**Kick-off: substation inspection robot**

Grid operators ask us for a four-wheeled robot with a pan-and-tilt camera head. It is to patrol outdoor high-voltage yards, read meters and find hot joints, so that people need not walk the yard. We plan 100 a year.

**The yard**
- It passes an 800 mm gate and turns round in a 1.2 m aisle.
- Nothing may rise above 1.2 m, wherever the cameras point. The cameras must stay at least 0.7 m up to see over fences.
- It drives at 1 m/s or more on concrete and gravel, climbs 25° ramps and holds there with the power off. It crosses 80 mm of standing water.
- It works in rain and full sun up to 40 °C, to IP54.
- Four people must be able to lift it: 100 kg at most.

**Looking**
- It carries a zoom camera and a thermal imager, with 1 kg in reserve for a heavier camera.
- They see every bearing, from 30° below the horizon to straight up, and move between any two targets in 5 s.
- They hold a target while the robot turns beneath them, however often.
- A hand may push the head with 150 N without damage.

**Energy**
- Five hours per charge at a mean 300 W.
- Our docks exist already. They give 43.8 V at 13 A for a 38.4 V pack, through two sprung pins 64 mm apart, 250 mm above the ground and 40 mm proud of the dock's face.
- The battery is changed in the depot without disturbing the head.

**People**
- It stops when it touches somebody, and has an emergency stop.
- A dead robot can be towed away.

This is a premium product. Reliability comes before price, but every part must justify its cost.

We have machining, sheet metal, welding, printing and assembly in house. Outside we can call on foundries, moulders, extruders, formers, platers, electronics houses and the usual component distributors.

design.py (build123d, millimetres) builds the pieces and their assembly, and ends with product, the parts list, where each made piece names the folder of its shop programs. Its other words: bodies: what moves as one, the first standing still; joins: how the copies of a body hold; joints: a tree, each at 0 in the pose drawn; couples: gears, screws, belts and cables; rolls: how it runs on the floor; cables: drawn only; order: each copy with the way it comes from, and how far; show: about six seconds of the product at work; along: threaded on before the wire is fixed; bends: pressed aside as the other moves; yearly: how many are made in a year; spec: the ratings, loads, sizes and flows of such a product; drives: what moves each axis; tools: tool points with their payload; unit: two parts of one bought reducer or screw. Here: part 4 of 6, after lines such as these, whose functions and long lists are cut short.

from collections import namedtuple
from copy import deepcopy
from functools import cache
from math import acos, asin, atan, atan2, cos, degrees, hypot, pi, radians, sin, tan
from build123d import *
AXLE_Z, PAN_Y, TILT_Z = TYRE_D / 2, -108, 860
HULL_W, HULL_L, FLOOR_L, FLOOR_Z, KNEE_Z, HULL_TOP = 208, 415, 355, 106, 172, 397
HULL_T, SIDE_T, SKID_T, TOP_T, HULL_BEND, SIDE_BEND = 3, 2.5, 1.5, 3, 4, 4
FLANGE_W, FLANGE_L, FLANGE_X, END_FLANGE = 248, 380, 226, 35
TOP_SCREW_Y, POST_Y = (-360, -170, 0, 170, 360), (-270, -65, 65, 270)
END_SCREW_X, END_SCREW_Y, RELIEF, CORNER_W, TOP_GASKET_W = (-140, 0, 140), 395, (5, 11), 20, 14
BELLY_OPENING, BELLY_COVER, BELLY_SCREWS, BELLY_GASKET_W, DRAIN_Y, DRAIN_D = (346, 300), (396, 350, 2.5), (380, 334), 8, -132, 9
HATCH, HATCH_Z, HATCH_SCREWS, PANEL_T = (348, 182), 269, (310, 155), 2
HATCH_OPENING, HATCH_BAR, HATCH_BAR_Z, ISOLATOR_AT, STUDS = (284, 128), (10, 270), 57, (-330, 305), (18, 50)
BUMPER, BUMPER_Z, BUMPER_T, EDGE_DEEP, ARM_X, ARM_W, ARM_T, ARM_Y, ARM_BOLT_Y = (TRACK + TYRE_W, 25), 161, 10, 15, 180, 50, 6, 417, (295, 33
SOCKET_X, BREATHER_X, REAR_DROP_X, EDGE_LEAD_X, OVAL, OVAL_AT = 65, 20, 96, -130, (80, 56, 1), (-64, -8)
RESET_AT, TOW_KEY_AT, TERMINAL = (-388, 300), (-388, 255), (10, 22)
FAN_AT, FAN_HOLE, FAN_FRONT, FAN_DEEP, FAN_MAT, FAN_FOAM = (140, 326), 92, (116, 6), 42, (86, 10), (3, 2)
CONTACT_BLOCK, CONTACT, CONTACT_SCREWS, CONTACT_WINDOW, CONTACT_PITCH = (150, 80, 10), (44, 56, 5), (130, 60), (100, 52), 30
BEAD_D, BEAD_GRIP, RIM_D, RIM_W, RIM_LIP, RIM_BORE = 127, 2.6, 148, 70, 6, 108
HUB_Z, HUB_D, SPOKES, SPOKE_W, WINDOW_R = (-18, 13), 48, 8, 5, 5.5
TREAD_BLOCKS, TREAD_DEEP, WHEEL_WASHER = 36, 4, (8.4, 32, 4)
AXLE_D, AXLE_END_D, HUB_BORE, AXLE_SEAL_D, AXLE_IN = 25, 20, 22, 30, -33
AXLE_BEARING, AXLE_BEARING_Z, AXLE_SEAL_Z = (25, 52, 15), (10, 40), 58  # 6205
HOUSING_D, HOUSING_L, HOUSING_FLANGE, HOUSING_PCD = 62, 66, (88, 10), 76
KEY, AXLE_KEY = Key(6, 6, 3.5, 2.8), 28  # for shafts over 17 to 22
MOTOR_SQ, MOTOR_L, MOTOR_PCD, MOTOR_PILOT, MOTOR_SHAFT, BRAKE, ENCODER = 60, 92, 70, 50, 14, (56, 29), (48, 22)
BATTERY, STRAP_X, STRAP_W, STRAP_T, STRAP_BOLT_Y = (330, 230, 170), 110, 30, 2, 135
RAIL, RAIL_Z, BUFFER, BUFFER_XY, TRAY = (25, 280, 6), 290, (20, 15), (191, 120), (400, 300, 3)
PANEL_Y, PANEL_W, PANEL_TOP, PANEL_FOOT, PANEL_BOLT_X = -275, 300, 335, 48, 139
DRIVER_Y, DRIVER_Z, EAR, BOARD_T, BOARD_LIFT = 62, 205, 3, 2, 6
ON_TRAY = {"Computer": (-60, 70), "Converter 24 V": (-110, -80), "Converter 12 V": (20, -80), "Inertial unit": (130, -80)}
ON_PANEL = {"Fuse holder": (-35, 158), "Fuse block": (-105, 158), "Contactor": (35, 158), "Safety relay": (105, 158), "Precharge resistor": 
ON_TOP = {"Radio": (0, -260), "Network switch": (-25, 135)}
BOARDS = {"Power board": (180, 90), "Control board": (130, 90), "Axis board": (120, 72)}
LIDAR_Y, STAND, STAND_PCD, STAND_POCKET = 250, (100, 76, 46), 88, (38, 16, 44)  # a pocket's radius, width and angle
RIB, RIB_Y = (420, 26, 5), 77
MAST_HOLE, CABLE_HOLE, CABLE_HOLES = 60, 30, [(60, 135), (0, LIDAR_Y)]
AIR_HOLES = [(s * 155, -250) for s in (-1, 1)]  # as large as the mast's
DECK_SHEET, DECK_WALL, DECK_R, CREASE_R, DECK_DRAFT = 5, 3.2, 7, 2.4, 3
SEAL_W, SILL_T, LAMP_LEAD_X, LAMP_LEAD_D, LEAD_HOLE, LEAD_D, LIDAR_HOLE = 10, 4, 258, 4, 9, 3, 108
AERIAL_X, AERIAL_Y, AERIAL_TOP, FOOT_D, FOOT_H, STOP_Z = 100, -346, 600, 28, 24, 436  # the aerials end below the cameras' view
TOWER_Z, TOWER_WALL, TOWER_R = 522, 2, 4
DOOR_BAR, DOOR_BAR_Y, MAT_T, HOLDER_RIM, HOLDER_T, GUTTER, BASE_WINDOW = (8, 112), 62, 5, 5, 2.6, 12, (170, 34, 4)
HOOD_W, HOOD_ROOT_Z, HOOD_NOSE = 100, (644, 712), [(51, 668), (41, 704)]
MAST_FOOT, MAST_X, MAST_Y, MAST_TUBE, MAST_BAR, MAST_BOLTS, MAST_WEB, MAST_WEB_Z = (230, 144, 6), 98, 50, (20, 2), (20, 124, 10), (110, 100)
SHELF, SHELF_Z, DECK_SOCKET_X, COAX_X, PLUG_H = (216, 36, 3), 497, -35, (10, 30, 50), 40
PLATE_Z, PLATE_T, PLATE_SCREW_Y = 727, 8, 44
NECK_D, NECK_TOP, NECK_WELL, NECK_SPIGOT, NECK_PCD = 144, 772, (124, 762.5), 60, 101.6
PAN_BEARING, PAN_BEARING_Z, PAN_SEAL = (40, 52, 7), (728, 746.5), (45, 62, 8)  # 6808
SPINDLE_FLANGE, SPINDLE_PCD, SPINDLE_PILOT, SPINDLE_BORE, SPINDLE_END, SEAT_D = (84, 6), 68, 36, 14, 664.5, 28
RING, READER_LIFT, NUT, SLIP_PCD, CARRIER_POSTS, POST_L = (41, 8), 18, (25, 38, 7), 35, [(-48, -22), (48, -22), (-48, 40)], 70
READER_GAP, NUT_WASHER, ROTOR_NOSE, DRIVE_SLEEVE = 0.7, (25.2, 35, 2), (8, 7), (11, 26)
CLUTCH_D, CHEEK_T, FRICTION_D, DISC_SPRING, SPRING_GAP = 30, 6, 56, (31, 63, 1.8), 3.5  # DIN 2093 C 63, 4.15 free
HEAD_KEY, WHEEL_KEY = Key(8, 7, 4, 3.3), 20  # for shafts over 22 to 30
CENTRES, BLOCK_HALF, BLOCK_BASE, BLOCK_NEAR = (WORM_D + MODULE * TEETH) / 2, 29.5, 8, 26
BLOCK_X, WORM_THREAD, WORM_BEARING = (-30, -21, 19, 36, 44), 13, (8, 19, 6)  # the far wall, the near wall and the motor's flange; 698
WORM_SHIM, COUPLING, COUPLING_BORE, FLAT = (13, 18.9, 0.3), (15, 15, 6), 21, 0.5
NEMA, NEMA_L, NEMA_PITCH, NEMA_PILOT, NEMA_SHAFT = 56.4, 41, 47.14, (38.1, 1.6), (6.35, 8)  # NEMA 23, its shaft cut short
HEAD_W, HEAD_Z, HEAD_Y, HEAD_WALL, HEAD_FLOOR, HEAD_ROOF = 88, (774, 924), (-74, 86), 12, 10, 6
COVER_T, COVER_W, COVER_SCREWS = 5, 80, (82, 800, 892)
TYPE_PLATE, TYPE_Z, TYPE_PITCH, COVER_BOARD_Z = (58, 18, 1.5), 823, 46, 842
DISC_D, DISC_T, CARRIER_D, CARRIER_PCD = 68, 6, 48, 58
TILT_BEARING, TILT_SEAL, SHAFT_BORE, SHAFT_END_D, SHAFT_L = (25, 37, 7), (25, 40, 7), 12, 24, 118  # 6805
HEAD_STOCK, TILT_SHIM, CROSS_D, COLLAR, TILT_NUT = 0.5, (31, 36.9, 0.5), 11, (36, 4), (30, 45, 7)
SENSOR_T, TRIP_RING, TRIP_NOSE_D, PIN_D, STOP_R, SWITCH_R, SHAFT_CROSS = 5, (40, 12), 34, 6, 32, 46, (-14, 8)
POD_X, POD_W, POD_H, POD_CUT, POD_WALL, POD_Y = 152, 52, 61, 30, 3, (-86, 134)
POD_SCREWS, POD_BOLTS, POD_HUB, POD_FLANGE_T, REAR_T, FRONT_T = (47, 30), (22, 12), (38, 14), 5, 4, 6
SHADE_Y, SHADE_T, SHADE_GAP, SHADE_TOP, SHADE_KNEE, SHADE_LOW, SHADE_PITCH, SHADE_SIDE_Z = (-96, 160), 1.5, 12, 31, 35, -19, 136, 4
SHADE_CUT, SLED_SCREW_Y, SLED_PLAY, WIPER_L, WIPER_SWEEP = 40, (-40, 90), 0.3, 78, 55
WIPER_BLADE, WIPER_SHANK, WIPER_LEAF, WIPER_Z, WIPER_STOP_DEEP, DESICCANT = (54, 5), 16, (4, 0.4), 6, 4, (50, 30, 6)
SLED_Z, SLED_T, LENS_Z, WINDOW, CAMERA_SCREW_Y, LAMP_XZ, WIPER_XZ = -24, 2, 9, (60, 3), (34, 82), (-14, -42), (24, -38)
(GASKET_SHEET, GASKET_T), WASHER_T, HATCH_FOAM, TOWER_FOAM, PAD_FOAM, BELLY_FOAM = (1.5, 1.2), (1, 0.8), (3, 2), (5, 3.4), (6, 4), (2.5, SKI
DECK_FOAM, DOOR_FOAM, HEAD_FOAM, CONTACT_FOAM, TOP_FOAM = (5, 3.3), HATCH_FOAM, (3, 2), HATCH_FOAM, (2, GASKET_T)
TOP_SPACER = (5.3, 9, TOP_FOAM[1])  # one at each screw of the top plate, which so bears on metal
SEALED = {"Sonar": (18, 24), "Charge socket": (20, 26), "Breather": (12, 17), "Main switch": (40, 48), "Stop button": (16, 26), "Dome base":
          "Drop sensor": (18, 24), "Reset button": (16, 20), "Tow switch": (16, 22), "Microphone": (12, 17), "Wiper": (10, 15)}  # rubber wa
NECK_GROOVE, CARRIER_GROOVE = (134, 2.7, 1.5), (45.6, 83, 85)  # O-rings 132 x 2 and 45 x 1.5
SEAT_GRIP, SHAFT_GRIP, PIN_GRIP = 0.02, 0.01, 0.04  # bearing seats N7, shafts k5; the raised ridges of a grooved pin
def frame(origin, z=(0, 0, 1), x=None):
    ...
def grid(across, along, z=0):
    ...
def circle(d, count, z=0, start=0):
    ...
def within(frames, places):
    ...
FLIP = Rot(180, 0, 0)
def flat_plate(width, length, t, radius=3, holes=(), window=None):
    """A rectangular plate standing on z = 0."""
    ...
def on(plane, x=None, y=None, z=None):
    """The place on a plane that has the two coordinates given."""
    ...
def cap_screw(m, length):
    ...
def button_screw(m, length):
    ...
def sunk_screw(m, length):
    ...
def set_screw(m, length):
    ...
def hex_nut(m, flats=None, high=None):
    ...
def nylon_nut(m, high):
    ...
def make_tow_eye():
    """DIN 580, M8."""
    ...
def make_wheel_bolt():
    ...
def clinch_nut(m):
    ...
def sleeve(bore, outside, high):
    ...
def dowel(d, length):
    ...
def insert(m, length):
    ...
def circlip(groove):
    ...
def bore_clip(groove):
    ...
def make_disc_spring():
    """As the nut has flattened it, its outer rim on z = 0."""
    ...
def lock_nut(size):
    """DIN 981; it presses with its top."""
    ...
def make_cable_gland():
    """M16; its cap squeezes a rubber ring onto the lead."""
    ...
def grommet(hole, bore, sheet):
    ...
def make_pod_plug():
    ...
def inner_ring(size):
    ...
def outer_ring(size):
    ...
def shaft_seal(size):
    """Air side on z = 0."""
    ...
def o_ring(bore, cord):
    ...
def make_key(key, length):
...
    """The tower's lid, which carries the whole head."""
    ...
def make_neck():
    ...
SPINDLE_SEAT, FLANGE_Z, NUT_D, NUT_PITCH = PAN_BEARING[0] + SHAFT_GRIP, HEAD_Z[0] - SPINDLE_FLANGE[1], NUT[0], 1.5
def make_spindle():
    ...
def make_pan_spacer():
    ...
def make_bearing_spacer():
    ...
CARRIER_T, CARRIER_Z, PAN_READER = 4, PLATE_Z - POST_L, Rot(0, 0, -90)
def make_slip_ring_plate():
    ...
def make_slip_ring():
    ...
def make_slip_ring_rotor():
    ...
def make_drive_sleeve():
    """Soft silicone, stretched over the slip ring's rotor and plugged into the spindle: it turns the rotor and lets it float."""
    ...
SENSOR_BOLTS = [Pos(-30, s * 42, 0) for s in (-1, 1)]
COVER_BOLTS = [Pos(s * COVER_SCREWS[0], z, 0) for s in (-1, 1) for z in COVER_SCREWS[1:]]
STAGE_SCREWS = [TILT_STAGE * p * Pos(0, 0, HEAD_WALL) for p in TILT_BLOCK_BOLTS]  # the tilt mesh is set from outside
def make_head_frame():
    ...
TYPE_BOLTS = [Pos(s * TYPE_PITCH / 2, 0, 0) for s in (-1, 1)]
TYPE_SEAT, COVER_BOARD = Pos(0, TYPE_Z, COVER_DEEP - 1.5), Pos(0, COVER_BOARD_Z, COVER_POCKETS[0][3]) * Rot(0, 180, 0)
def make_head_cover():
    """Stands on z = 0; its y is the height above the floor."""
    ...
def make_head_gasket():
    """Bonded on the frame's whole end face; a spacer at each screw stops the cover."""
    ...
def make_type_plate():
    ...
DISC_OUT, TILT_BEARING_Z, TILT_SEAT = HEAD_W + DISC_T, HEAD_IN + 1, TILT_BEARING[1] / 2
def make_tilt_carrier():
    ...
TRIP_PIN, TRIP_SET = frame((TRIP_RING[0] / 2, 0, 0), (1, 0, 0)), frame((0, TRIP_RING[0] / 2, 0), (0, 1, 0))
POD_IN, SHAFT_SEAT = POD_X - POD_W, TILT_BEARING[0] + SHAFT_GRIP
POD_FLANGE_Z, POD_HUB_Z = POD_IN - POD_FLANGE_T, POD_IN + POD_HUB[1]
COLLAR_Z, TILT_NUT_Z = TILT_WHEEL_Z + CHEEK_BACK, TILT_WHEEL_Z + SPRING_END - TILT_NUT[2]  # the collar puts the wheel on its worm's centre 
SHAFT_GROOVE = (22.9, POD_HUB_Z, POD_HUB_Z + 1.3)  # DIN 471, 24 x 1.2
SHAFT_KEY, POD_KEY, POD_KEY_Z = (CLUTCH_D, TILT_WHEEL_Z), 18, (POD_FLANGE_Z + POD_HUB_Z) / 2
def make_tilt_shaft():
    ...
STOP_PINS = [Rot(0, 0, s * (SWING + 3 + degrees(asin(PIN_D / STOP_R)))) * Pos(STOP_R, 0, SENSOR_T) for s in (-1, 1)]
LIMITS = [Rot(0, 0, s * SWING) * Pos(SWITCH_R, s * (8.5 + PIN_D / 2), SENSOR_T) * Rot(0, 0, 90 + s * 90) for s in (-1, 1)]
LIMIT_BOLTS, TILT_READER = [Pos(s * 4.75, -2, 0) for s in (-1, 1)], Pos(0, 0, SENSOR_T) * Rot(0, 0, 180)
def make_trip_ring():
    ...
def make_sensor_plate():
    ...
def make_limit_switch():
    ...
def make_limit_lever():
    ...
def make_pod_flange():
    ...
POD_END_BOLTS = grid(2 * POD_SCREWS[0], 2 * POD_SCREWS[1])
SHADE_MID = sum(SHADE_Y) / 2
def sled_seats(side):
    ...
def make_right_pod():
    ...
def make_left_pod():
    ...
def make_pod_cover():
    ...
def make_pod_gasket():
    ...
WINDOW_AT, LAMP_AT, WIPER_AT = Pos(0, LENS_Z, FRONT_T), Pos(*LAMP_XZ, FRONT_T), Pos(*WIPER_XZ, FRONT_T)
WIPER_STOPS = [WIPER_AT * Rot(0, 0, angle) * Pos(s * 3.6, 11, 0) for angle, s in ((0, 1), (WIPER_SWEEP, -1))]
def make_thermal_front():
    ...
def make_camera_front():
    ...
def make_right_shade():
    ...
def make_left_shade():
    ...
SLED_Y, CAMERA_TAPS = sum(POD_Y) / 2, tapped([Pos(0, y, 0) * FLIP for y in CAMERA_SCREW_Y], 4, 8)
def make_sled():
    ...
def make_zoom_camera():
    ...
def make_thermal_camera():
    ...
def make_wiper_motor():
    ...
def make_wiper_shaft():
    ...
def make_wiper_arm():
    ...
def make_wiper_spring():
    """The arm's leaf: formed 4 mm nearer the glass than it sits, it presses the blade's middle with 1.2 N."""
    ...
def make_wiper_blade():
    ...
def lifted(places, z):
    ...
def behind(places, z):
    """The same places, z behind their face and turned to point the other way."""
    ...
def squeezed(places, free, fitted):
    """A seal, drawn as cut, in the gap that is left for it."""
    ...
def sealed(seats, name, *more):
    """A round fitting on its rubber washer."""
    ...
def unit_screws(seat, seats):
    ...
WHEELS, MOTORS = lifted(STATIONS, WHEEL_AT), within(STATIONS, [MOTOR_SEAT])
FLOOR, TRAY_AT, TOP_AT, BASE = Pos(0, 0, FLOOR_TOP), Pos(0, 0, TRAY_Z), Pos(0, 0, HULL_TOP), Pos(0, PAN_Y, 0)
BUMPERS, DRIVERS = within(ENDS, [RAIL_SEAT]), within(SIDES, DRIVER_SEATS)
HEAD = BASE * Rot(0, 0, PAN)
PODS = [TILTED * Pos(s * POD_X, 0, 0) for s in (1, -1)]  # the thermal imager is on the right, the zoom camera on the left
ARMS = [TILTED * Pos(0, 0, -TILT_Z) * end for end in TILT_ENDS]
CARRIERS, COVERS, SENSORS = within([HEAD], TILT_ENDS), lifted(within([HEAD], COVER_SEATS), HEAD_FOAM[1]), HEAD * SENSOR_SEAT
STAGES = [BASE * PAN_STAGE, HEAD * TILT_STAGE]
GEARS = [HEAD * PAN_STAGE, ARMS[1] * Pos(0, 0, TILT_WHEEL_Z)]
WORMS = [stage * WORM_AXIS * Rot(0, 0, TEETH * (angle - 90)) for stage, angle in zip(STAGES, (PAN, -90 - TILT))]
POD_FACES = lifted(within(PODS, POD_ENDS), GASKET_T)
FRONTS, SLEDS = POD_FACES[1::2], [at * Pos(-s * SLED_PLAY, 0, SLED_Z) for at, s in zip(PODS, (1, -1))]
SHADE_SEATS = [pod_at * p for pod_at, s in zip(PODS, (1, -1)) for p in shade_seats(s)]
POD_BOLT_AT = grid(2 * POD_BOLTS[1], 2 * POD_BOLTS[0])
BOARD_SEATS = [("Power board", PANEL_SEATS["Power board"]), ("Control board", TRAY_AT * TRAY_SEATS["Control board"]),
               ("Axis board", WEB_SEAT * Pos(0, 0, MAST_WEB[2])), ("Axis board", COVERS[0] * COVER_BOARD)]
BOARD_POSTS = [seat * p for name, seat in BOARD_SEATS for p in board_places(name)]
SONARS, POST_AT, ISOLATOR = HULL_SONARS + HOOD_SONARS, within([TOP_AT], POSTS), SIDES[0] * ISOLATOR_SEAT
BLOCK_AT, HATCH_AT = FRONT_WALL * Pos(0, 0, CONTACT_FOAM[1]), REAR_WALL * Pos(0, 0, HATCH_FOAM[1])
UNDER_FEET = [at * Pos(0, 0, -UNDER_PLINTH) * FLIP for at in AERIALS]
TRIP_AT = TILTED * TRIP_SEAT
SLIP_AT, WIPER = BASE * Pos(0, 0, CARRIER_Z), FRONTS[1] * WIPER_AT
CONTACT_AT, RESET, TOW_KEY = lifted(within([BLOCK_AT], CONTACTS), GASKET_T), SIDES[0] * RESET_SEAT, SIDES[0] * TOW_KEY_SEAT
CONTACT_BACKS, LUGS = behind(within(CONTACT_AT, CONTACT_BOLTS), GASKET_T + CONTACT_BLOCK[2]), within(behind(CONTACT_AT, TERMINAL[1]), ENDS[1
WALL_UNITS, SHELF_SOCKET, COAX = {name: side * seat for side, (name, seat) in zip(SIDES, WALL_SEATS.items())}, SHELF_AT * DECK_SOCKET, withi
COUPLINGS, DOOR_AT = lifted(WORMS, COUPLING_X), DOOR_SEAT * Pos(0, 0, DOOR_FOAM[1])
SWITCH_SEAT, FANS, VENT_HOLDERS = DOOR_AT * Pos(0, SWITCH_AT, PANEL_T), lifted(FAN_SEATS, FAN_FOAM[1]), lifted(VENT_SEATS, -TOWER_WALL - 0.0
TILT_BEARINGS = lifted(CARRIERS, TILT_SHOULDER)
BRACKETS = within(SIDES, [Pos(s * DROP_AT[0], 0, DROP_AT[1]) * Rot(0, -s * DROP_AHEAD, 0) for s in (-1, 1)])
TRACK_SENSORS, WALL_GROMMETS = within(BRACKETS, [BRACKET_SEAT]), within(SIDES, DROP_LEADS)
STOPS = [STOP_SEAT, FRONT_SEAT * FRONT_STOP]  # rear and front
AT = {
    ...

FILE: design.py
    "Floor nut": within([FLOOR], ARM_BOLTS), "Flange nut": behind(within([TOP_AT], TOP_SCREWS), TOP_T + GASKET_T + SIDE_T), "End nut": behind(within([TOP_AT], END_SCREWS), GASKET_T + HULL_T),
    "Corner block": within(SIDES, [frame((x, 0, FLANGE_TOP), (1, 0, 0), (0, 1, 0)) for x in (-FLANGE_L - RELIEF[0], FLANGE_L)]), "Top gasket": squeezed([Pos(0, 0, FLANGE_TOP)], *TOP_FOAM),
    "Top spacer": within([Pos(0, 0, FLANGE_TOP)], lifted(TOP_SCREWS + POSTS, -TOP_T) + END_SCREWS),
    "Belly nut": lifted(within([BELLY], BELLY_BOLTS), SKID_T + HULL_T), "Belly gasket": squeezed([BELLY], *BELLY_FOAM), "Belly cover": lifted([BELLY], -BELLY_COVER[2]),
    "Belly screw": behind(within([BELLY], BELLY_BOLTS), BELLY_COVER[2]), "Drain valve": [BELLY * Pos(0, DRAIN_Y, 0)], "Oval plate": [SLOPE * Pos(*OVAL_AT, 0)],
    "Tow eye": [TOW_SEAT], "Tow washer": behind([TOW_SEAT], HULL_T), "Tow nut": behind([TOW_SEAT], HULL_T + 2), **sealed([SLOPE_SENSOR], "Drop sensor"), "Drop sensor nut": behind([SLOPE_SENSOR], HULL_T),
    "Drop bracket": BRACKETS, "Track sensor": TRACK_SENSORS, "Track sensor nut": behind(TRACK_SENSORS, BRACKET_T), "Wall grommet": WALL_GROMMETS,
    "Axle channel": within(STATIONS, [frame((0, 0, -SIDE_T), (0, 0, -1), (0, 1, 0))]), "Filter fan": FANS, "Fan mat": FANS, "Fan gasket": squeezed(FAN_SEATS, *FAN_FOAM),
    **sealed([RESET], "Reset button"), **sealed([TOW_KEY], "Tow switch"), "Switch nut": behind([RESET, TOW_KEY], SIDE_T),
    "Wall nut": behind(within([REAR_WALL], grid(*HATCH_SCREWS)) + within([FRONT_WALL], grid(*CONTACT_SCREWS)), HULL_T),
    "Hatch gasket": squeezed([REAR_WALL], *HATCH_FOAM), "Hatch spacer": within([REAR_WALL], grid(*HATCH_SCREWS)), "Hatch": [HATCH_AT], "Hatch screw": within([HATCH_AT], grid(*HATCH_SCREWS, PANEL_T)),
    "Hatch bar": [HATCH_AT * frame((-HATCH_BAR[1] / 2, s * HATCH_BAR_Z, -HATCH_BAR[0] / 2), (1, 0, 0), (0, 0, 1)) for s in (-1, 1)],
    "Bumper arm": within(ENDS, [Pos(s * ARM_X, 0, 0) for s in (-1, 1)]), "Bumper rail": BUMPERS, "Bumper screw": within(BUMPERS, BUMPER_SCREWS),
    "Safety edge": lifted(BUMPERS, BUMPER_T), "Arm bolt": behind(ARM_BOLTS, ARM_T / 2 - ARM_Z),
    "Contact gasket": squeezed([FRONT_WALL], *CONTACT_FOAM), "Contact spacer": within([FRONT_WALL], grid(*CONTACT_SCREWS)),
    "Contact block": [BLOCK_AT], "Charge contact": CONTACT_AT, "Block screw": within([BLOCK_AT], grid(*CONTACT_SCREWS, CONTACT_BLOCK[2])),
    "Contact pad": squeezed(lifted(CONTACT_AT, -GASKET_T), GASKET_SHEET, GASKET_T), "Contact screw": lifted(within(CONTACT_AT, CONTACT_BOLTS), CONTACT[2]), "Contact washer": CONTACT_BACKS,
    "Contact nut": lifted(CONTACT_BACKS, 1), "Terminal post": CONTACT_AT, "Contact lug": LUGS, "Lug washer": lifted(LUGS, 1), "Lug screw": lifted(LUGS, 1.6),
    **sealed(SONARS, "Sonar"), "Sonar nut": behind(HULL_SONARS, HULL_T) + behind(HOOD_SONARS, TOWER_WALL), **sealed([SLOPE * Pos(SOCKET_X, 0, 0)], "Charge socket"), "Socket nut": behind([SLOPE * Pos(SOCKET_X, 0, 0)], HULL_T),
    **sealed([ISOLATOR], "Main switch", "Main knob"), "Isolator nut": behind([ISOLATOR], SIDE_T),
    **sealed([SLOPE * Pos(BREATHER_X, 0, 0)], "Breather"), "Breather nut": behind([SLOPE * Pos(BREATHER_X, 0, 0)], HULL_T), "Grommet": EDGE_GLANDS,
    # wheels and drives
    "Bearing housing": STATIONS, "Housing seal": lifted(STATIONS, 0.75), "Axle": STATIONS, "Axle spacer": STATIONS, "Axle clip": lifted(STATIONS, AXLE_BEARING_Z[0] - 1.2),
    "Axle bearing outer": within(STATIONS, [Pos(0, 0, z) for z in AXLE_BEARING_Z]), "Axle bearing inner": within(STATIONS, [Pos(0, 0, z) for z in AXLE_BEARING_Z]),
    "Axle seal": behind(STATIONS, -AXLE_SEAL_Z - 7), "Axle key": within(STATIONS, AXLE_KEYS),
    "Reducer case": STATIONS, "Reducer output": STATIONS, "Reducer input": MOTORS, "Housing screw": within(STATIONS, circle(HOUSING_PCD, 6, HOUSING_FLANGE[1])),
    "Wheel motor": MOTORS, "Wheel stator": lifted(MOTORS, 14), "Wheel rotor": MOTORS, "Wheel brake": lifted(MOTORS, MOTOR_L), "Wheel encoder": lifted(MOTORS, MOTOR_L + BRAKE[1]),
    "Motor screw": within(MOTORS, circle(MOTOR_PCD, 4, 8, 45)),
    "Rim": WHEELS, "Tyre": WHEELS, "Valve": within(WHEELS, [VALVE_AT]), "Rim ring": behind(WHEELS, RIM_W / 2), "Rim screw": lifted(within(WHEELS, RIM_SCREWS), RIM_LIP - 1),
    "Wheel washer": lifted(WHEELS, HUB_Z[1]), "Wheel bolt": lifted(WHEELS, HUB_Z[1] + WHEEL_WASHER[2]),
    # supply and control
    "Motor driver": DRIVERS, "Driver screw": within(DRIVERS, ear_places("Motor driver", EAR)),
    **{name: [seat] for name, seat in WALL_UNITS.items()}, "Wall unit screw": unit_screws(Pos(), WALL_UNITS),
    "Battery tray": [BELLY * Rot(0, 0, 90)], "Battery": [BATTERY_AT], "Battery strap": [BATTERY_AT * Pos(s * STRAP_X, 0, 0) for s in (-1, 1)],
    "Battery pad": squeezed(within([BATTERY_AT], grid(2 * STRAP_X, BATTERY[1] - STRAP_W - 14, BATTERY[2])), *PAD_FOAM),
    "Strap screw": behind(within([BELLY], STRAP_BOLTS), BELLY_COVER[2]), "Strap nut": lifted(within([BELLY], STRAP_BOLTS), 2 * STRAP_T), "Floor screw": behind(within([FLOOR], PANEL_BOLTS), HULL_T + SKID_T),
    "Power panel": [Pos()], "Foot nut": lifted(within([FLOOR], PANEL_BOLTS), HULL_T), "Terminal fuse": [BATTERY_AT * BATTERY_POSTS[0]],
    "Cable gland": GLANDS, "Gland nut": behind(GLANDS, HULL_T), "Edge trim": [Pos(0, PANEL_Y + HULL_T / 2, PANEL_TOP)],
    "Buffer": grid(2 * BUFFER_XY[0], 2 * BUFFER_XY[1], RAIL_Z + RAIL[2]), "Electronics tray": [TRAY_AT], "Tray screw": within([TRAY_AT], TRAY_BOLTS),

    **{name: [PANEL_SEATS[name]] for name in ON_PANEL}, **{name: [TRAY_AT * TRAY_SEATS[name]] for name in ON_TRAY}, **{name: [TOP_AT * TOP_SEATS[name]] for name in ON_TOP},
    "Panel unit screw": unit_screws(Pos(), PANEL_SEATS), "Tray unit screw": unit_screws(TRAY_AT, TRAY_SEATS), "Top unit screw": unit_screws(TOP_AT, TOP_SEATS),
    **{board: lifted([seat for name, seat in BOARD_SEATS if name == board], BOARD_LIFT) for board in BOARDS},
    "Board spacer": BOARD_POSTS, "Board screw": lifted(BOARD_POSTS, BOARD_LIFT + BOARD_T),
    # top plate and mast
    "Top plate": [TOP_AT], "Top screw": within([TOP_AT], TOP_SCREWS + lifted(END_SCREWS, TOP_T)), "Air grommet": [Pos(*xy, TOP_Z) for xy in AIR_HOLES],
    "Top rib": [frame((0, PAN_Y + s * RIB_Y + RIB[2] / 2, TOP_Z + RIB[1] / 2), (0, -1, 0), (1, 0, 0)) for s in (-1, 1)], "Lidar grommet": [on(BONNET_TOP, 0, LIDAR_Y)],
    "Top grommet": [Pos(*xy, TOP_Z) for xy in CABLE_HOLES], "Mast grommet": lifted([BASE], TOP_Z + MAST_FOOT[2]), "Deck seal": squeezed([Pos(0, 0, TOP_Z)], *DECK_FOAM),
    "Lidar stand": [Pos(0, LIDAR_Y, TOP_Z)], "Stand screw": behind(STAND_SCREWS, -HULL_TOP), "Lidar base": [Pos(0, LIDAR_Y, TOP_Z + STAND[2])],
    "Lidar window": [Pos(0, LIDAR_Y, TOP_Z + STAND[2])], "Lidar screw": lifted(STAND_SCREWS, TOP_Z + STAND[2] + 4),
    "Mast foot": lifted([BASE], TOP_Z), "Mast leg": within([BASE], grid(2 * MAST_X, 2 * MAST_Y, TOP_Z + MAST_FOOT[2])), "Mast web": [WEB_SEAT],
    "Mast bar": [Pos(s * MAST_X, PAN_Y, PLATE_Z - MAST_BAR[2]) for s in (-1, 1)],
    "Socket shelf": [SHELF_AT], "Deck socket": [SHELF_SOCKET], "Deck socket nut": behind([SHELF_SOCKET], SHELF[2]), "Deck plug": [SHELF_SOCKET], "Coax coupler": COAX, "Coax nut": behind(COAX, SHELF[2]),
    "Mast bolt": within([BASE], grid(*MAST_BOLTS, TOP_Z + MAST_FOOT[2])), "Mast nut": behind(within([BASE], grid(*MAST_BOLTS)), -HULL_TOP),
    # deck and tower
    "Deck sill": [Pos(0, 0, SILL_Z)], "Sill grommet": lifted(SILL_LEADS, SILL_Z),
    "Deck": [Pos()], "Side post": [at * Rot(0, 0, 180 * (at.position.X < 0)) for at in POST_AT if at.position.Y < POST_Y[-1]],
    "Front post": [at * Rot(0, 0, 90) for at in POST_AT if at.position.Y == POST_Y[-1]], "Post insert": behind(POST_AT, 0), "Deck screw": behind(POST_AT, TOP_T + GASKET_T + SIDE_T),
    **{name: lifted(within(ENDS, [seat]), 0.05) for name, seat in zip(("Upper lens", "Middle lens", "Lower lens"), LENS_SEATS)}, "Status lamp": lifted(within(ENDS, LENS_SEATS[1:2]), -DECK_WALL - 0.05),
    "Aerial foot": AERIALS + UNDER_FEET, **sealed(lifted(AERIALS, FOOT_H), "Aerial"), "Aerial nut": lifted(UNDER_FEET, FOOT_H),
    **sealed([DOME_SEAT], "Dome base", "Dome"), "Dome nut": behind([DOME_SEAT], DECK_WALL), **sealed(STOPS, "Stop button", "Stop head"), "Stop nut": behind(STOPS[:1], DECK_WALL) + behind(STOPS[1:], TOWER_WALL),
    "Tower": [Pos()], "Tower front": [FRONT_SEAT], "Tower base": [Pos()], "Door frame": [DOOR_SEAT], "Sensor hood": [Pos()], "Right fairing": [Pos()], "Left fairing": [Pos()],
    "Hood cheek": [frame((s * (HOOD_W - TOWER_WALL / 2), 0, 0), (1, 0, 0), (0, 1, 0)) for s in (1, -1)],
    "Tower screw": behind(TOWER_SCREWS, DECK_WALL), "Tower gasket": [Pos(0, 0, PLATE_Z - TOWER_FOAM[0])], "Speaker": [GRILLE * Pos(0, 0, -TOWER_WALL - 0.05)],
    "Vent holder": VENT_HOLDERS, "Vent filter": lifted(VENT_HOLDERS, HOLDER_T), "Door gasket": squeezed([DOOR_SEAT], *DOOR_FOAM), "Door spacer": within([DOOR_SEAT], DOOR_BOLTS), "Door": [DOOR_AT],
    "Door screw": lifted(within([DOOR_AT], DOOR_BOLTS), PANEL_T), "Door bar": [DOOR_AT * frame((-DOOR_BAR[1] / 2, s * DOOR_BAR_Y, -DOOR_BAR[0] / 2), (1, 0, 0), (0, 0, 1)) for s in (-1, 1)],
    "Power switch": [SWITCH_SEAT], "Switch bezel": [SWITCH_SEAT], **sealed([HOOD_MIDDLE], "Microphone"), "Microphone nut": behind([HOOD_MIDDLE], TOWER_WALL),
    # pan axis
    "Pan plate": [BASE], "Plate screw": within([BASE], PLATE_SCREWS), "Neck": [BASE], "Neck O-ring": lifted([BASE], PLATE_TOP + NECK_GROOVE[2] / 2),
    "Neck washer": within([BASE], circle(NECK_PCD, 4, NECK_WELL[1], 45)), "Neck screw": within([BASE], circle(NECK_PCD, 4, NECK_WELL[1] + 1, 45)),
    "Pan bearing outer": [BASE * Pos(0, 0, z) for z in PAN_BEARING_Z], "Pan bearing inner": [BASE * Pos(0, 0, z) for z in PAN_BEARING_Z], "Pan seal": behind([BASE], -NECK_WELL[1]),
    "Spindle": [HEAD], "Spindle screw": behind(within([HEAD], circle(SPINDLE_PCD, 4, FLANGE_Z, 45)), 0), "Pan spacer": [HEAD], "Bearing spacer": [HEAD],
    "Nut washer": lifted([HEAD], PAN_RING_Z - NUT_WASHER[2]), "Lock nut": lifted([HEAD], PAN_RING_Z - NUT_WASHER[2] - NUT[2]), "Drive sleeve": lifted([SLIP_AT], -CARRIER_T),
    "Standoff": [BASE * Pos(x, y, PLATE_Z) for x, y in CARRIER_POSTS], "Slip ring plate": [SLIP_AT], "Standoff screw": behind([SLIP_AT * Pos(x, y, 0) for x, y in CARRIER_POSTS], CARRIER_T),
    "Slip ring": lifted([SLIP_AT], -CARRIER_T), "Slip ring rotor": lifted([SLIP_AT], -CARRIER_T), "Slip ring screw": behind(within([SLIP_AT], circle(SLIP_PCD, 3, 0, 90)), CARRIER_T + 2.5),
    # both worm stages
    "Worm block": STAGES, "Pan block screw": behind(within(STAGES[:1], PAN_BLOCK_BOLTS), BLOCK_BASE), "Block seal": within([HEAD], STAGE_SCREWS), "Tilt block screw": lifted(within([HEAD], STAGE_SCREWS), 1),
    "Worm wheel": GEARS, "Wheel key": within(GEARS, [key_place(HEAD_KEY, CLUTCH_D, 0)]), "Clutch cheek": within(GEARS, [Pos(), FLIP]), "Disc spring": behind(GEARS, CHEEK_BACK),
    "Worm": WORMS, "Worm coupling": COUPLINGS, "Worm set screw": within(COUPLINGS, [p * Pos(0, 0, (d - COUPLING[0]) / 2 - FLAT + 4) for p, d in zip(COUPLING_SET, (WORM_BEARING[0], NEMA_SHAFT[0]))]),
    "Far bearing outer": lifted(WORMS, FAR_X), "Far bearing inner": lifted(WORMS, FAR_X), "Near bearing outer": lifted(WORMS, NEAR_X), "Near bearing inner": lifted(WORMS, NEAR_X),
    "Worm shim": lifted(WORMS, SHIM_X), "Worm clip": lifted(WORMS, CLIP_X),
    "Stepper": within(STAGES, [BLOCK_FACE]), "Stepper rotor": lifted(WORMS, BLOCK_X[-1]), "Stepper screw": lifted(within(STAGES, MOTOR_BOLTS), 5),
    "Encoder ring": [HEAD * Pos(0, 0, PAN_RING_Z), SENSORS * Pos(0, 0, SENSOR_T + READER_LIFT)], "Encoder reader": [SLIP_AT * PAN_READER, SENSORS * TILT_READER],
    "Reader screw": lifted(within([SLIP_AT * PAN_READER, SENSORS * TILT_READER], READER_SCREWS), 4),
    # head and tilt axis
    "Head frame": [HEAD], "Head gasket": squeezed(lifted(COVERS, -HEAD_FOAM[1]), *HEAD_FOAM), "Cover spacer": lifted(within(COVERS, COVER_BOLTS), -HEAD_FOAM[1]),
    "Head cover": COVERS, "Cover screw": lifted(within(COVERS, COVER_BOLTS), COVER_T),
    "Type plate": within(COVERS, [TYPE_SEAT]), "Type plate screw": lifted(within(within(COVERS, [TYPE_SEAT]), TYPE_BOLTS), TYPE_PLATE[2]),
    "Tilt carrier": CARRIERS, "Carrier O-ring": lifted(CARRIERS, sum(CARRIER_GROOVE[1:]) / 2), "Carrier screw": within(CARRIERS, circle(CARRIER_PCD, 4, DISC_OUT, 45)), "Tilt seal": behind(CARRIERS, -DISC_OUT),
    "Tilt bearing outer": TILT_BEARINGS, "Tilt bearing inner": TILT_BEARINGS, "Tilt shim": lifted(TILT_BEARINGS, TILT_BEARING[2]), "Tilt shaft": ARMS[1:], "Tilt nut": lifted(ARMS[1:], TILT_NUT_Z),
    "Sensor plate": [SENSORS], "Sensor screw": behind(within([SENSORS], SENSOR_BOLTS), HEAD_WALL), "Stop pin": lifted(within([SENSORS], STOP_PINS), -SENSOR_T),
    "Limit switch": within([SENSORS], LIMITS), "Limit lever": within([SENSORS], LIMITS), "Limit screw": lifted(within(within([SENSORS], LIMITS), LIMIT_BOLTS), 6.4),
    "Trip ring": [TRIP_AT], "Trip pin": [TRIP_AT * TRIP_PIN * Pos(0, 0, -5.5)], "Trip set screw": [TRIP_AT * TRIP_SET * Pos(0, 0, -0.5)],
    # pods
    "Pod flange": ARMS, "Pod key": within(ARMS, [key_place(HEAD_KEY, SHAFT_END_D, POD_KEY_Z)]), "Pod clip": lifted(ARMS, POD_HUB_Z),
    "Right pod": PODS[:1], "Left pod": PODS[1:], "Pod screw": lifted(within(ARMS, POD_BOLT_AT), POD_IN + POD_WALL), "Pod plug": lifted(within(ARMS, POD_BOLT_AT), POD_X + POD_W),
    "Pod gasket": squeezed(lifted(POD_FACES, -GASKET_T), GASKET_SHEET, GASKET_T), "Pod cover": POD_FACES[::2], "Thermal front": FRONTS[:1], "Camera front": FRONTS[1:],
    "Rear screw": lifted(within(POD_FACES[::2], POD_END_BOLTS), REAR_T), "Front screw": lifted(within(FRONTS, POD_END_BOLTS), FRONT_T),
    "Germanium window": [FRONTS[0] * WINDOW_AT * Pos(0, 0, -WINDOW[1])], "Glass window": [FRONTS[1] * WINDOW_AT * Pos(0, 0, -WINDOW[1])],
    **sealed([FRONTS[1] * LAMP_AT], "Lamp"), "Lamp nut": behind([FRONTS[1] * LAMP_AT], FRONT_T), "Wiper motor": [WIPER], "Wiper shaft": [WIPER], "Wiper arm": [WIPER],
    "Wiper seal": squeezed([WIPER], *WASHER_T), "Wiper nut": lifted([WIPER], WASHER_T[1]), "Wiper spring": [WIPER], "Wiper blade": [WIPER], "Desiccant": behind(POD_FACES[::2], 0), "Wiper stop": lifted(within(FRONTS[1:], WIPER_STOPS), -WIPER_STOP_DEEP),
    "Sled": within(SLEDS, [Pos(0, SLED_Y, 0)]), "Thermal camera": lifted(SLEDS[:1], SLED_T), "Zoom camera": lifted(SLEDS[1:], SLED_T), "Camera screw": behind(within(SLEDS, [Pos(0, y, 0) for y in CAMERA_SCREW_Y]), 0),
    "Sled screw": lifted([at * p for at, s in zip(PODS, (1, -1)) for p in sled_seats(s)], 4 - POD_WALL - 2 * SLED_PLAY),
    "Right shade": [PODS[0] * Pos(0, SHADE_MID, 0) * Rot(0, 0, -90)], "Left shade": [PODS[1] * Pos(0, SHADE_MID, 0) * Rot(0, 0, 90)], "Shade spacer": SHADE_SEATS, "Shade screw": lifted(SHADE_SEATS, SHADE_GAP + SHADE_T),
}


def placed(name, shape):
    return [at * shape for at in AT[name]]


if __name__ == "__main__":
    assembly = Compound(children=[
        *placed("Hull", make_hull()),  # Hull
        *placed("Right wall", make_right_wall()),  # Right wall
        *placed("Left wall", make_left_wall()),  # Left wall
        *placed("Corner block", make_corner_block()),  # Corner block
        *placed("Tray rail", make_tray_rail()),  # Tray rail
        *placed("Axle channel", make_axle_channel()),  # Axle channel
        *placed("Drop bracket", make_drop_bracket()),  # Drop bracket
        *placed("Skid plate", make_skid_plate()),  # Skid plate
        *placed("Floor nut", clinch_nut(6)),  # Floor nut
        *placed("Flange nut", clinch_nut(5)),  # Flange nut
        *placed("End nut", clinch_nut(5)),  # End nut
        *placed("Belly nut", clinch_nut(5)),  # Belly nut
        *placed("Wall nut", clinch_nut(4)),  # Wall nut
        *placed("Belly gasket", make_belly_gasket()),  # Belly gasket
        *placed("Belly cover", make_belly_cover()),  # Belly cover
        *placed("Belly screw", button_screw(5, 12)),  # Belly screw
        *placed("Drain valve", make_drain_valve()),  # Drain valve
        *placed("Oval plate", make_oval_plate()),  # Oval plate
        *placed("Tow eye", make_tow_eye()),  # Tow eye
        *placed("Tow washer", sleeve(8.4, 24, 2)),  # Tow washer
        *placed("Tow nut", hex_nut(8)),  # Tow nut
        *placed("Hatch gasket", make_hatch_gasket()),  # Hatch gasket
        *placed("Hatch", make_hatch()),  # Hatch
        *placed("Hatch bar", make_hatch_bar()),  # Hatch bar
        *placed("Hatch spacer", sleeve(4.3, 8, HATCH_FOAM[1])),  # Hatch spacer
        *placed("Hatch screw", button_screw(4, 10)),  # Hatch screw
        *placed("Bumper arm", make_bumper_arm()),  # Bumper arm
        *placed("Bumper rail", make_bumper_rail()),  # Bumper rail
        *placed("Bumper screw", sunk_screw(5, 16)),  # Bumper screw
        *placed("Safety edge", make_safety_edge()),  # Safety edge
        *placed("Arm bolt", button_screw(6, 16)),  # Arm bolt
        *placed("Contact block", make_contact_block()),  # Contact block
        *placed("Charge contact", make_charge_contact()),  # Charge contact
        *placed("Contact gasket", make_contact_gasket()),  # Contact gasket
        *placed("Contact spacer", sleeve(4.3, 8, CONTACT_FOAM[1])),  # Contact spacer
        *placed("Block screw", button_screw(4, 20)),  # Block screw
        *placed("Contact screw", sunk_screw(5, 25)),  # Contact screw
        *placed("Contact pad", make_contact_pad()),  # Contact pad
        *placed("Contact washer", sleeve(5.3, 15, 1)),  # Contact washer
        *placed("Contact nut", nylon_nut(5, 6)),  # Contact nut
        *placed("Terminal post", hex_post(6, *TERMINAL, CONTACT[2])),  # Terminal post
        *placed("Contact lug", make_contact_lug()),  # Contact lug
        *placed("Lug washer", sleeve(6.4, 12, 0.5)),  # Lug washer
        *placed("Lug screw", button_screw(6, 10)),  # Lug screw
        *placed("Sonar", panel_part(24, 4, 18, 26)),  # Sonar
        *placed("Sonar nut", hex_nut(18, 24, 4)),  # Sonar nut
        *placed("Drop sensor", panel_part(24, 4, 18, 26)),  # Drop sensor
        *placed("Drop sensor nut", hex_nut(18, 24, 4)),  # Drop sensor nut
        *placed("Track sensor", panel_part(24, 4, 18, 26)),  # Track sensor
        *placed("Track sensor nut", hex_nut(18, 24, 4)),  # Track sensor nut
        *placed("Microphone", panel_part(17, 6, 12, 20)),  # Microphone
        *placed("Microphone nut", hex_nut(12, 17, 4)),  # Microphone nut
        *placed("Charge socket", panel_part(26, 6, 20, 16)),  # Charge socket
        *placed("Socket nut", hex_nut(20, 25, 4)),  # Socket nut
        *placed("Breather", panel_part(17, 6, 12, 10)),  # Breather
        *placed("Breather nut", hex_nut(12, 17, 4)),  # Breather nut
        *placed("Main switch", make_isolator()),  # Main switch
        *placed("Main knob", make_isolator_knob()),  # Main knob
        *placed("Isolator nut", hex_nut(40, 48, 6)),  # Isolator nut
        *placed("Reset button", panel_part(20, 4, 16, 24)),  # Reset button
        *placed("Tow switch", panel_part(22, 8, 16, 30)),  # Tow switch
        *placed("Switch nut", hex_nut(16, 19, 4)),  # Switch nut
        *placed("Sonar seal", sleeve(*SEALED["Sonar"], WASHER_T[0])),  # Sonar seal
        *placed("Charge socket seal", sleeve(*SEALED["Charge socket"], WASHER_T[0])),  # Charge socket seal
        *placed("Breather seal", sleeve(*SEALED["Breather"], WASHER_T[0])),  # Breather seal
        *placed("Main switch seal", sleeve(*SEALED["Main switch"], WASHER_T[0])),  # Main switch seal
        *placed("Stop button seal", sleeve(*SEALED["Stop button"], WASHER_T[0])),  # Stop button seal
        *placed("Dome base seal", sleeve(*SEALED["Dome base"], WASHER_T[0])),  # Dome base seal
        *placed("Aerial seal", sleeve(*SEALED["Aerial"], WASHER_T[0])),  # Aerial seal
        *placed("Lamp seal", sleeve(*SEALED["Lamp"], WASHER_T[0])),  # Lamp seal
        *placed("Drop sensor seal", sleeve(*SEALED["Drop sensor"], WASHER_T[0])),  # Drop sensor seal
        *placed("Reset button seal", sleeve(*SEALED["Reset button"], WASHER_T[0])),  # Reset button seal
        *placed("Tow switch seal", sleeve(*SEALED["Tow switch"], WASHER_T[0])),  # Tow switch seal
        *placed("Microphone seal", sleeve(*SEALED["Microphone"], WASHER_T[0])),  # Microphone seal
        *placed("Wiper seal", sleeve(*SEALED["Wiper"], WASHER_T[0])),  # Wiper seal
        *placed("Grommet", grommet(LEAD_HOLE, LEAD_D, HULL_T)),  # Grommet
        *placed("Wall grommet", grommet(LEAD_HOLE, LEAD_D, SIDE_T)),  # Wall grommet
        *placed("Filter fan", make_filter_fan()),  # Filter fan
        *placed("Fan mat", make_fan_mat()),  # Fan mat
        *placed("Fan gasket", make_fan_gasket()),  # Fan gasket
        *placed("Bearing housing", make_bearing_housing()),  # Bearing housing
        *placed("Housing seal", o_ring(52, 2)),  # Housing seal
        *placed("Axle", make_axle()),  # Axle
        *placed("Axle spacer", make_axle_spacer()),  # Axle spacer
        *placed("Axle clip", circlip(AXLE_GROOVE[0])),  # Axle clip
        *placed("Axle bearing outer", outer_ring(AXLE_BEARING)),  # Axle bearing outer
        *placed("Axle bearing inner", inner_ring(AXLE_BEARING)),  # Axle bearing inner
        *placed("Axle seal", shaft_seal((AXLE_SEAL_D, AXLE_BEARING[1], 7))),  # Axle seal
        *placed("Axle key", make_key(KEY, AXLE_KEY)),  # Axle key
        *placed("Reducer case", make_reducer_case()),  # Reducer case
        *placed("Reducer output", make_reducer_output()),  # Reducer output
        *placed("Reducer input", make_reducer_input()),  # Reducer input
        *placed("Housing screw", cap_screw(6, 25)),  # Housing screw
        *placed("Wheel motor", make_wheel_motor()),  # Wheel motor
        *placed("Wheel stator", sleeve(30, 52, MOTOR_L - 28)),  # Wheel stator
        *placed("Wheel rotor", make_wheel_rotor()),  # Wheel rotor
        *placed("Wheel brake", make_wheel_brake()),  # Wheel brake
        *placed("Wheel encoder", make_wheel_encoder()),  # Wheel encoder
        *placed("Motor screw", cap_screw(5, 20)),  # Motor screw
        *placed("Rim", make_rim()),  # Rim
        *placed("Tyre", make_tyre()),  # Tyre
        *placed("Valve", make_valve()),  # Valve
        *placed("Rim ring", make_rim_ring()),  # Rim ring
        *placed("Rim screw", cap_screw(5, 16)),  # Rim screw
        *placed("Wheel washer", sleeve(*WHEEL_WASHER)),  # Wheel washer
        *placed("Wheel bolt", make_wheel_bolt()),  # Wheel bolt
        *placed("Motor driver", cased_unit("Motor driver", 8)),  # Motor driver
        *placed("Driver screw", cap_screw(3, 6)),  # Driver screw
        *placed("Reserve battery", cased_unit("Reserve battery")),  # Reserve battery
        *placed("Brake chopper", cased_unit("Brake chopper", 8)),  # Brake chopper
        *placed("Wall unit screw", cap_screw(3, 6)),  # Wall unit screw
        *placed("Battery tray", make_battery_tray()),  # Battery tray
        *placed("Battery", make_battery()),  # Battery
        *placed("Terminal fuse", make_terminal_fuse()),  # Terminal fuse
        *placed("Battery pad", make_battery_pad()),  # Battery pad
        *placed("Battery strap", make_battery_strap()),  # Battery strap
        *placed("Floor screw", button_screw(5, 16)),  # Floor screw
        *placed("Strap screw", button_screw(5, 12)),  # Strap screw
        *placed("Strap nut", hex_nut(5)),  # Strap nut
        *placed("Power panel", make_power_panel()),  # Power panel
        *placed("Cable gland", make_cable_gland()),  # Cable gland
        *placed("Gland nut", hex_nut(16, 22, 4)),  # Gland nut
        *placed("Edge trim", make_edge_trim()),  # Edge trim
        *placed("Foot nut", hex_nut(5)),  # Foot nut
        *placed("Buffer", make_buffer()),  # Buffer
        *placed("Electronics tray", make_electronics_tray()),  # Electronics tray
        *placed("Tray screw", cap_screw(5, 8)),  # Tray screw
        *placed("Fuse holder", cased_unit("Fuse holder")),  # Fuse holder
        *placed("Fuse block", cased_unit("Fuse block")),  # Fuse block
        *placed("Contactor", cased_unit("Contactor")),  # Contactor
        *placed("Safety relay", cased_unit("Safety relay")),  # Safety relay
        *placed("Precharge resistor", cased_unit("Precharge resistor", 3)),  # Precharge resistor
        *placed("Computer", cased_unit("Computer", 16)),  # Computer
        *placed("Converter 24 V", cased_unit("Converter 24 V", 9)),  # Converter 24 V
        *placed("Converter 12 V", cased_unit("Converter 12 V", 9)),  # Converter 12 V
        *placed("Inertial unit", cased_unit("Inertial unit")),  # Inertial unit
        *placed("Radio", cased_unit("Radio")),  # Radio
        *placed("Network switch", cased_unit("Network switch")),  # Network switch
        *placed("Panel unit screw", cap_screw(3, 6)),  # Panel unit screw
        *placed("Tray unit screw", cap_screw(3, 6)),  # Tray unit screw
        *placed("Top unit screw", cap_screw(3, 6)),  # Top unit screw
        *placed("Power board", make_power_board()),  # Power board
        *placed("Control board", make_control_board()),  # Control board
        *placed("Axis board", make_axis_board()),  # Axis board
        *placed("Board spacer", sleeve(3.2, 6, BOARD_LIFT)),  # Board spacer
        *placed("Board screw", cap_screw(3, 12)),  # Board screw
        *placed("Top plate", make_top_plate()),  # Top plate
        *placed("Top gasket", make_top_gasket()),  # Top gasket
        *placed("Top spacer", sleeve(*TOP_SPACER)),  # Top spacer
        *placed("Top rib", make_top_rib()),  # Top rib
        *placed("Top screw", cap_screw(5, 12)),  # Top screw
        *placed("Top grommet", grommet(CABLE_HOLE, 24, TOP_T)),  # Top grommet
        *placed("Mast grommet", grommet(MAST_HOLE, 54, TOP_T + MAST_FOOT[2])),  # Mast grommet
        *placed("Air grommet", grommet(MAST_HOLE, 54, TOP_T)),  # Air grommet
        *placed("Deck seal", make_deck_seal()),  # Deck seal
        *placed("Lidar grommet", grommet(LIDAR_HOLE, STAND[0] - 1.4, DECK_WALL)),  # Lidar grommet
        *placed("Lidar stand", make_lidar_stand()),  # Lidar stand
        *placed("Stand screw", cap_screw(4, 10)),  # Stand screw
        *placed("Lidar base", make_lidar_base()),  # Lidar base
        *placed("Lidar window", make_lidar_window()),  # Lidar window
        *placed("Lidar screw", cap_screw(4, 12)),  # Lidar screw
        *placed("Mast foot", make_mast_foot()),  # Mast foot
        *placed("Mast leg", make_mast_leg()),  # Mast leg
        *placed("Mast web", make_mast_web()),  # Mast web

        *placed("Socket shelf", make_socket_shelf()),  # Socket shelf
        *placed("Deck socket", make_deck_socket()),  # Deck socket
        *placed("Deck socket nut", hex_nut(20, 25, 4)),  # Deck socket nut
        *placed("Deck plug", make_deck_plug()),  # Deck plug
        *placed("Coax coupler", make_coax_coupler()),  # Coax coupler
        *placed("Coax nut", hex_nut(6.35, 8, 2)),  # Coax nut
        *placed("Mast bar", make_mast_bar()),  # Mast bar
        *placed("Mast bolt", cap_screw(8, 25)),  # Mast bolt
        *placed("Mast nut", nylon_nut(8, 9.2)),  # Mast nut
        *placed("Deck", make_deck()),  # Deck
        *placed("Deck sill", make_deck_sill()),  # Deck sill
        *placed("Sill grommet", grommet(LEAD_HOLE, LAMP_LEAD_D, SILL_T)),  # Sill grommet
        *placed("Side post", make_side_post()),  # Side post
        *placed("Front post", make_front_post()),  # Front post
        *placed("Post insert", insert(5, 8)),  # Post insert
        *placed("Deck screw", cap_screw(5, 14)),  # Deck screw
        *placed("Upper lens", make_upper_lens()),  # Upper lens
        *placed("Middle lens", make_middle_lens()),  # Middle lens
        *placed("Lower lens", make_lower_lens()),  # Lower lens
        *placed("Status lamp", make_status_lamp()),  # Status lamp
        *placed("Aerial foot", make_aerial_foot()),  # Aerial foot
        *placed("Aerial", make_aerial()),  # Aerial
        *placed("Aerial nut", hex_nut(16, 21, 4)),  # Aerial nut
        *placed("Dome base", make_dome_base()),  # Dome base
        *placed("Dome", make_dome()),  # Dome
        *placed("Dome nut", hex_nut(12, 17, 4)),  # Dome nut
        *placed("Stop button", make_stop_body()),  # Stop button
        *placed("Stop head", make_stop_head()),  # Stop head
        *placed("Stop nut", hex_nut(16, 19, 4)),  # Stop nut
        *placed("Tower", make_tower()),  # Tower
        *placed("Tower front", make_tower_front()),  # Tower front
        *placed("Tower base", make_tower_base()),  # Tower base
        *placed("Door frame", make_door_frame()),  # Door frame
        *placed("Sensor hood", make_sensor_hood()),  # Sensor hood
        *placed("Hood cheek", make_hood_cheek()),  # Hood cheek
        *placed("Right fairing", make_right_fairing()),  # Right fairing
        *placed("Left fairing", make_left_fairing()),  # Left fairing
        *placed("Tower screw", button_screw(5, 8)),  # Tower screw
        *placed("Tower gasket", make_tower_gasket()),  # Tower gasket
        *placed("Speaker", make_speaker()),  # Speaker
        *placed("Vent filter", make_vent_filter()),  # Vent filter
        *placed("Vent holder", make_vent_holder()),  # Vent holder
        *placed("Door gasket", make_door_gasket()),  # Door gasket
        *placed("Door", make_door()),  # Door
        *placed("Door bar", make_door_bar()),  # Door bar
        *placed("Door spacer", sleeve(4.3, 8, DOOR_FOAM[1])),  # Door spacer
        *placed("Door screw", button_screw(4, 10)),  # Door screw
        *placed("Power switch", make_power_switch()),  # Power switch
        *placed("Switch bezel", make_switch_bezel()),  # Switch bezel
        *placed("Pan plate", make_pan_plate()),  # Pan plate
        *placed("Plate screw", button_screw(6, 16)),  # Plate screw
        *placed("Neck", make_neck()),  # Neck
        *placed("Neck O-ring", o_ring(132, 2)),  # Neck O-ring
        *placed("Neck washer", sleeve(6.7, 11, 1)),  # Neck washer
        *placed("Neck screw", cap_screw(6, 35)),  # Neck screw
        *placed("Pan bearing outer", outer_ring(PAN_BEARING)),  # Pan bearing outer
        *placed("Pan bearing inner", inner_ring(PAN_BEARING)),  # Pan bearing inner
        *placed("Pan seal", shaft_seal(PAN_SEAL)),  # Pan seal
        *placed("Spindle", make_spindle()),  # Spindle
        *placed("Spindle screw", button_screw(5, 16)),  # Spindle screw
        *placed("Pan spacer", make_pan_spacer()),  # Pan spacer
        *placed("Bearing spacer", make_bearing_spacer()),  # Bearing spacer
        *placed("Nut washer", sleeve(*NUT_WASHER)),  # Nut washer
        *placed("Lock nut", lock_nut(NUT)),  # Lock nut
        *placed("Standoff", hex_post(4, 7, POST_L, PLATE_T - 0.5)),  # Standoff
        *placed("Slip ring plate", make_slip_ring_plate()),  # Slip ring plate
        *placed("Standoff screw", cap_screw(4, 10)),  # Standoff screw
        *placed("Slip ring", make_slip_ring()),  # Slip ring
        *placed("Slip ring rotor", make_slip_ring_rotor()),  # Slip ring rotor
        *placed("Drive sleeve", make_drive_sleeve()),  # Drive sleeve
        *placed("Slip ring screw", button_screw(4, 8)),  # Slip ring screw
        *placed("Worm block", make_worm_block()),  # Worm block
        *placed("Pan block screw", cap_screw(5, 14)),  # Pan block screw
        *placed("Tilt block screw", button_screw(5, 20)),  # Tilt block screw
        *placed("Block seal", sleeve(5.7, 10, 1)),  # Block seal
        *placed("Worm wheel", make_worm_wheel()),  # Worm wheel
        *placed("Wheel key", make_key(HEAD_KEY, WHEEL_KEY)),  # Wheel key
        *placed("Clutch cheek", make_clutch_cheek()),  # Clutch cheek
        *placed("Disc spring", make_disc_spring()),  # Disc spring
        *placed("Worm", make_worm()),  # Worm
        *placed("Worm coupling", make_worm_coupling()),  # Worm coupling
        *placed("Worm set screw", set_screw(3, 4)),  # Worm set screw
        *placed("Far bearing outer", outer_ring(WORM_BEARING)),  # Far bearing outer
        *placed("Far bearing inner", inner_ring(WORM_BEARING)),  # Far bearing inner
        *placed("Near bearing outer", outer_ring(WORM_BEARING)),  # Near bearing outer
        *placed("Near bearing inner", inner_ring(WORM_BEARING)),  # Near bearing inner
        *placed("Worm shim", sleeve(*WORM_SHIM)),  # Worm shim
        *placed("Worm clip", bore_clip(BLOCK_GROOVE[0])),  # Worm clip
        *placed("Stepper", make_stepper()),  # Stepper
        *placed("Stepper rotor", make_stepper_rotor()),  # Stepper rotor
        *placed("Stepper screw", cap_screw(5, 12)),  # Stepper screw
        *placed("Encoder ring", sleeve(SEAT_D, *RING)),  # Encoder ring
        *placed("Encoder reader", make_reader()),  # Encoder reader
        *placed("Reader screw", cap_screw(3, 8)),  # Reader screw
        *placed("Head frame", make_head_frame()),  # Head frame
        *placed("Head gasket", make_head_gasket()),  # Head gasket
        *placed("Cover spacer", sleeve(4.2, 6, HEAD_FOAM[1])),  # Cover spacer
        *placed("Head cover", make_head_cover()),  # Head cover
        *placed("Cover screw", cap_screw(4, 14)),  # Cover screw
        *placed("Type plate", make_type_plate()),  # Type plate
        *placed("Type plate screw", button_screw(3, 6)),  # Type plate screw
        *placed("Tilt carrier", make_tilt_carrier()),  # Tilt carrier
        *placed("Carrier O-ring", o_ring(45.3, 1.5)),  # Carrier O-ring
        *placed("Carrier screw", sunk_screw(3, 12)),  # Carrier screw
        *placed("Tilt seal", shaft_seal(TILT_SEAL)),  # Tilt seal
        *placed("Tilt bearing outer", outer_ring(TILT_BEARING)),  # Tilt bearing outer
        *placed("Tilt bearing inner", inner_ring(TILT_BEARING)),  # Tilt bearing inner
        *placed("Tilt shim", sleeve(*TILT_SHIM)),  # Tilt shim
        *placed("Tilt shaft", make_tilt_shaft()),  # Tilt shaft
        *placed("Tilt nut", lock_nut(TILT_NUT)),  # Tilt nut
        *placed("Sensor plate", make_sensor_plate()),  # Sensor plate
        *placed("Sensor screw", sunk_screw(4, 16)),  # Sensor screw
        *placed("Stop pin", dowel(PIN_D + PIN_GRIP, 12)),  # Stop pin
        *placed("Limit switch", make_limit_switch()),  # Limit switch
        *placed("Limit lever", make_limit_lever()),  # Limit lever
        *placed("Limit screw", cap_screw(2, 10)),  # Limit screw
        *placed("Trip ring", make_trip_ring()),  # Trip ring
        *placed("Trip pin", dowel(PIN_D + PIN_GRIP, 36)),  # Trip pin
        *placed("Trip set screw", set_screw(5, 8)),  # Trip set screw
        *placed("Pod flange", make_pod_flange()),  # Pod flange
        *placed("Pod key", make_key(HEAD_KEY, POD_KEY)),  # Pod key
        *placed("Pod clip", circlip(SHAFT_GROOVE[0])),  # Pod clip
        *placed("Right pod", make_right_pod()),  # Right pod
        *placed("Left pod", make_left_pod()),  # Left pod
        *placed("Pod screw", button_screw(5, 8)),  # Pod screw
        *placed("Pod plug", make_pod_plug()),  # Pod plug
        *placed("Pod gasket", make_pod_gasket()),  # Pod gasket
        *placed("Pod cover", make_pod_cover()),  # Pod cover
        *placed("Desiccant", flat_plate(*DESICCANT)),  # Desiccant
        *placed("Thermal front", make_thermal_front()),  # Thermal front
        *placed("Camera front", make_camera_front()),  # Camera front
        *placed("Rear screw", button_screw(3, 12)),  # Rear screw
        *placed("Front screw", button_screw(3, 14)),  # Front screw
        *placed("Germanium window", dowel(*WINDOW)),  # Germanium window
        *placed("Glass window", dowel(*WINDOW)),  # Glass window
        *placed("Lamp", panel_part(20, 4, 16, 24)),  # Lamp
        *placed("Lamp nut", hex_nut(16, 22, 4)),  # Lamp nut
        *placed("Wiper motor", make_wiper_motor()),  # Wiper motor
        *placed("Wiper shaft", make_wiper_shaft()),  # Wiper shaft
        *placed("Wiper nut", hex_nut(10, 13, 3)),  # Wiper nut
        *placed("Wiper arm", make_wiper_arm()),  # Wiper arm
        *placed("Wiper spring", make_wiper_spring()),  # Wiper spring
        *placed("Wiper blade", make_wiper_blade()),  # Wiper blade
        *placed("Wiper stop", dowel(3 + PIN_GRIP, 12)),  # Wiper stop
        *placed("Sled", make_sled()),  # Sled
        *placed("Thermal camera", make_thermal_camera()),  # Thermal camera
        *placed("Zoom camera", make_zoom_camera()),  # Zoom camera
        *placed("Camera screw", button_screw(4, 8)),  # Camera screw
        *placed("Sled screw", set_screw(3, 4)),  # Sled screw
        *placed("Right shade", make_right_shade()),  # Right shade
        *placed("Left shade", make_left_shade()),  # Left shade
        *placed("Shade spacer", sleeve(3.2, 8, SHADE_GAP)),  # Shade spacer
        *placed("Shade screw", button_screw(3, 20)),  # Shade screw
    ])


# ======== The product ========
def made(material, finish, **more):
    return {"material": material, "finish": finish, **more}


def bought(name, material, finish, grams, threads=None, **more):
    return {"bought": name, "material": material, "finish": finish, "grams": grams, **({"threads": threads} if threads else {}), **more}


def thread(male, d, pitch, low, high):
    return [{"male": male, "d": d, "pitch": pitch, "from": [0, 0, low], "to": [0, 0, high]}]


def point(place, *local):
    return [round(v, 3) for v in (place * Pos(*local)).position]


def way(place, *local):
    return [round(v, 5) for v in (place * Pos(*(local or (0, 0, 1)))).position - place.position]
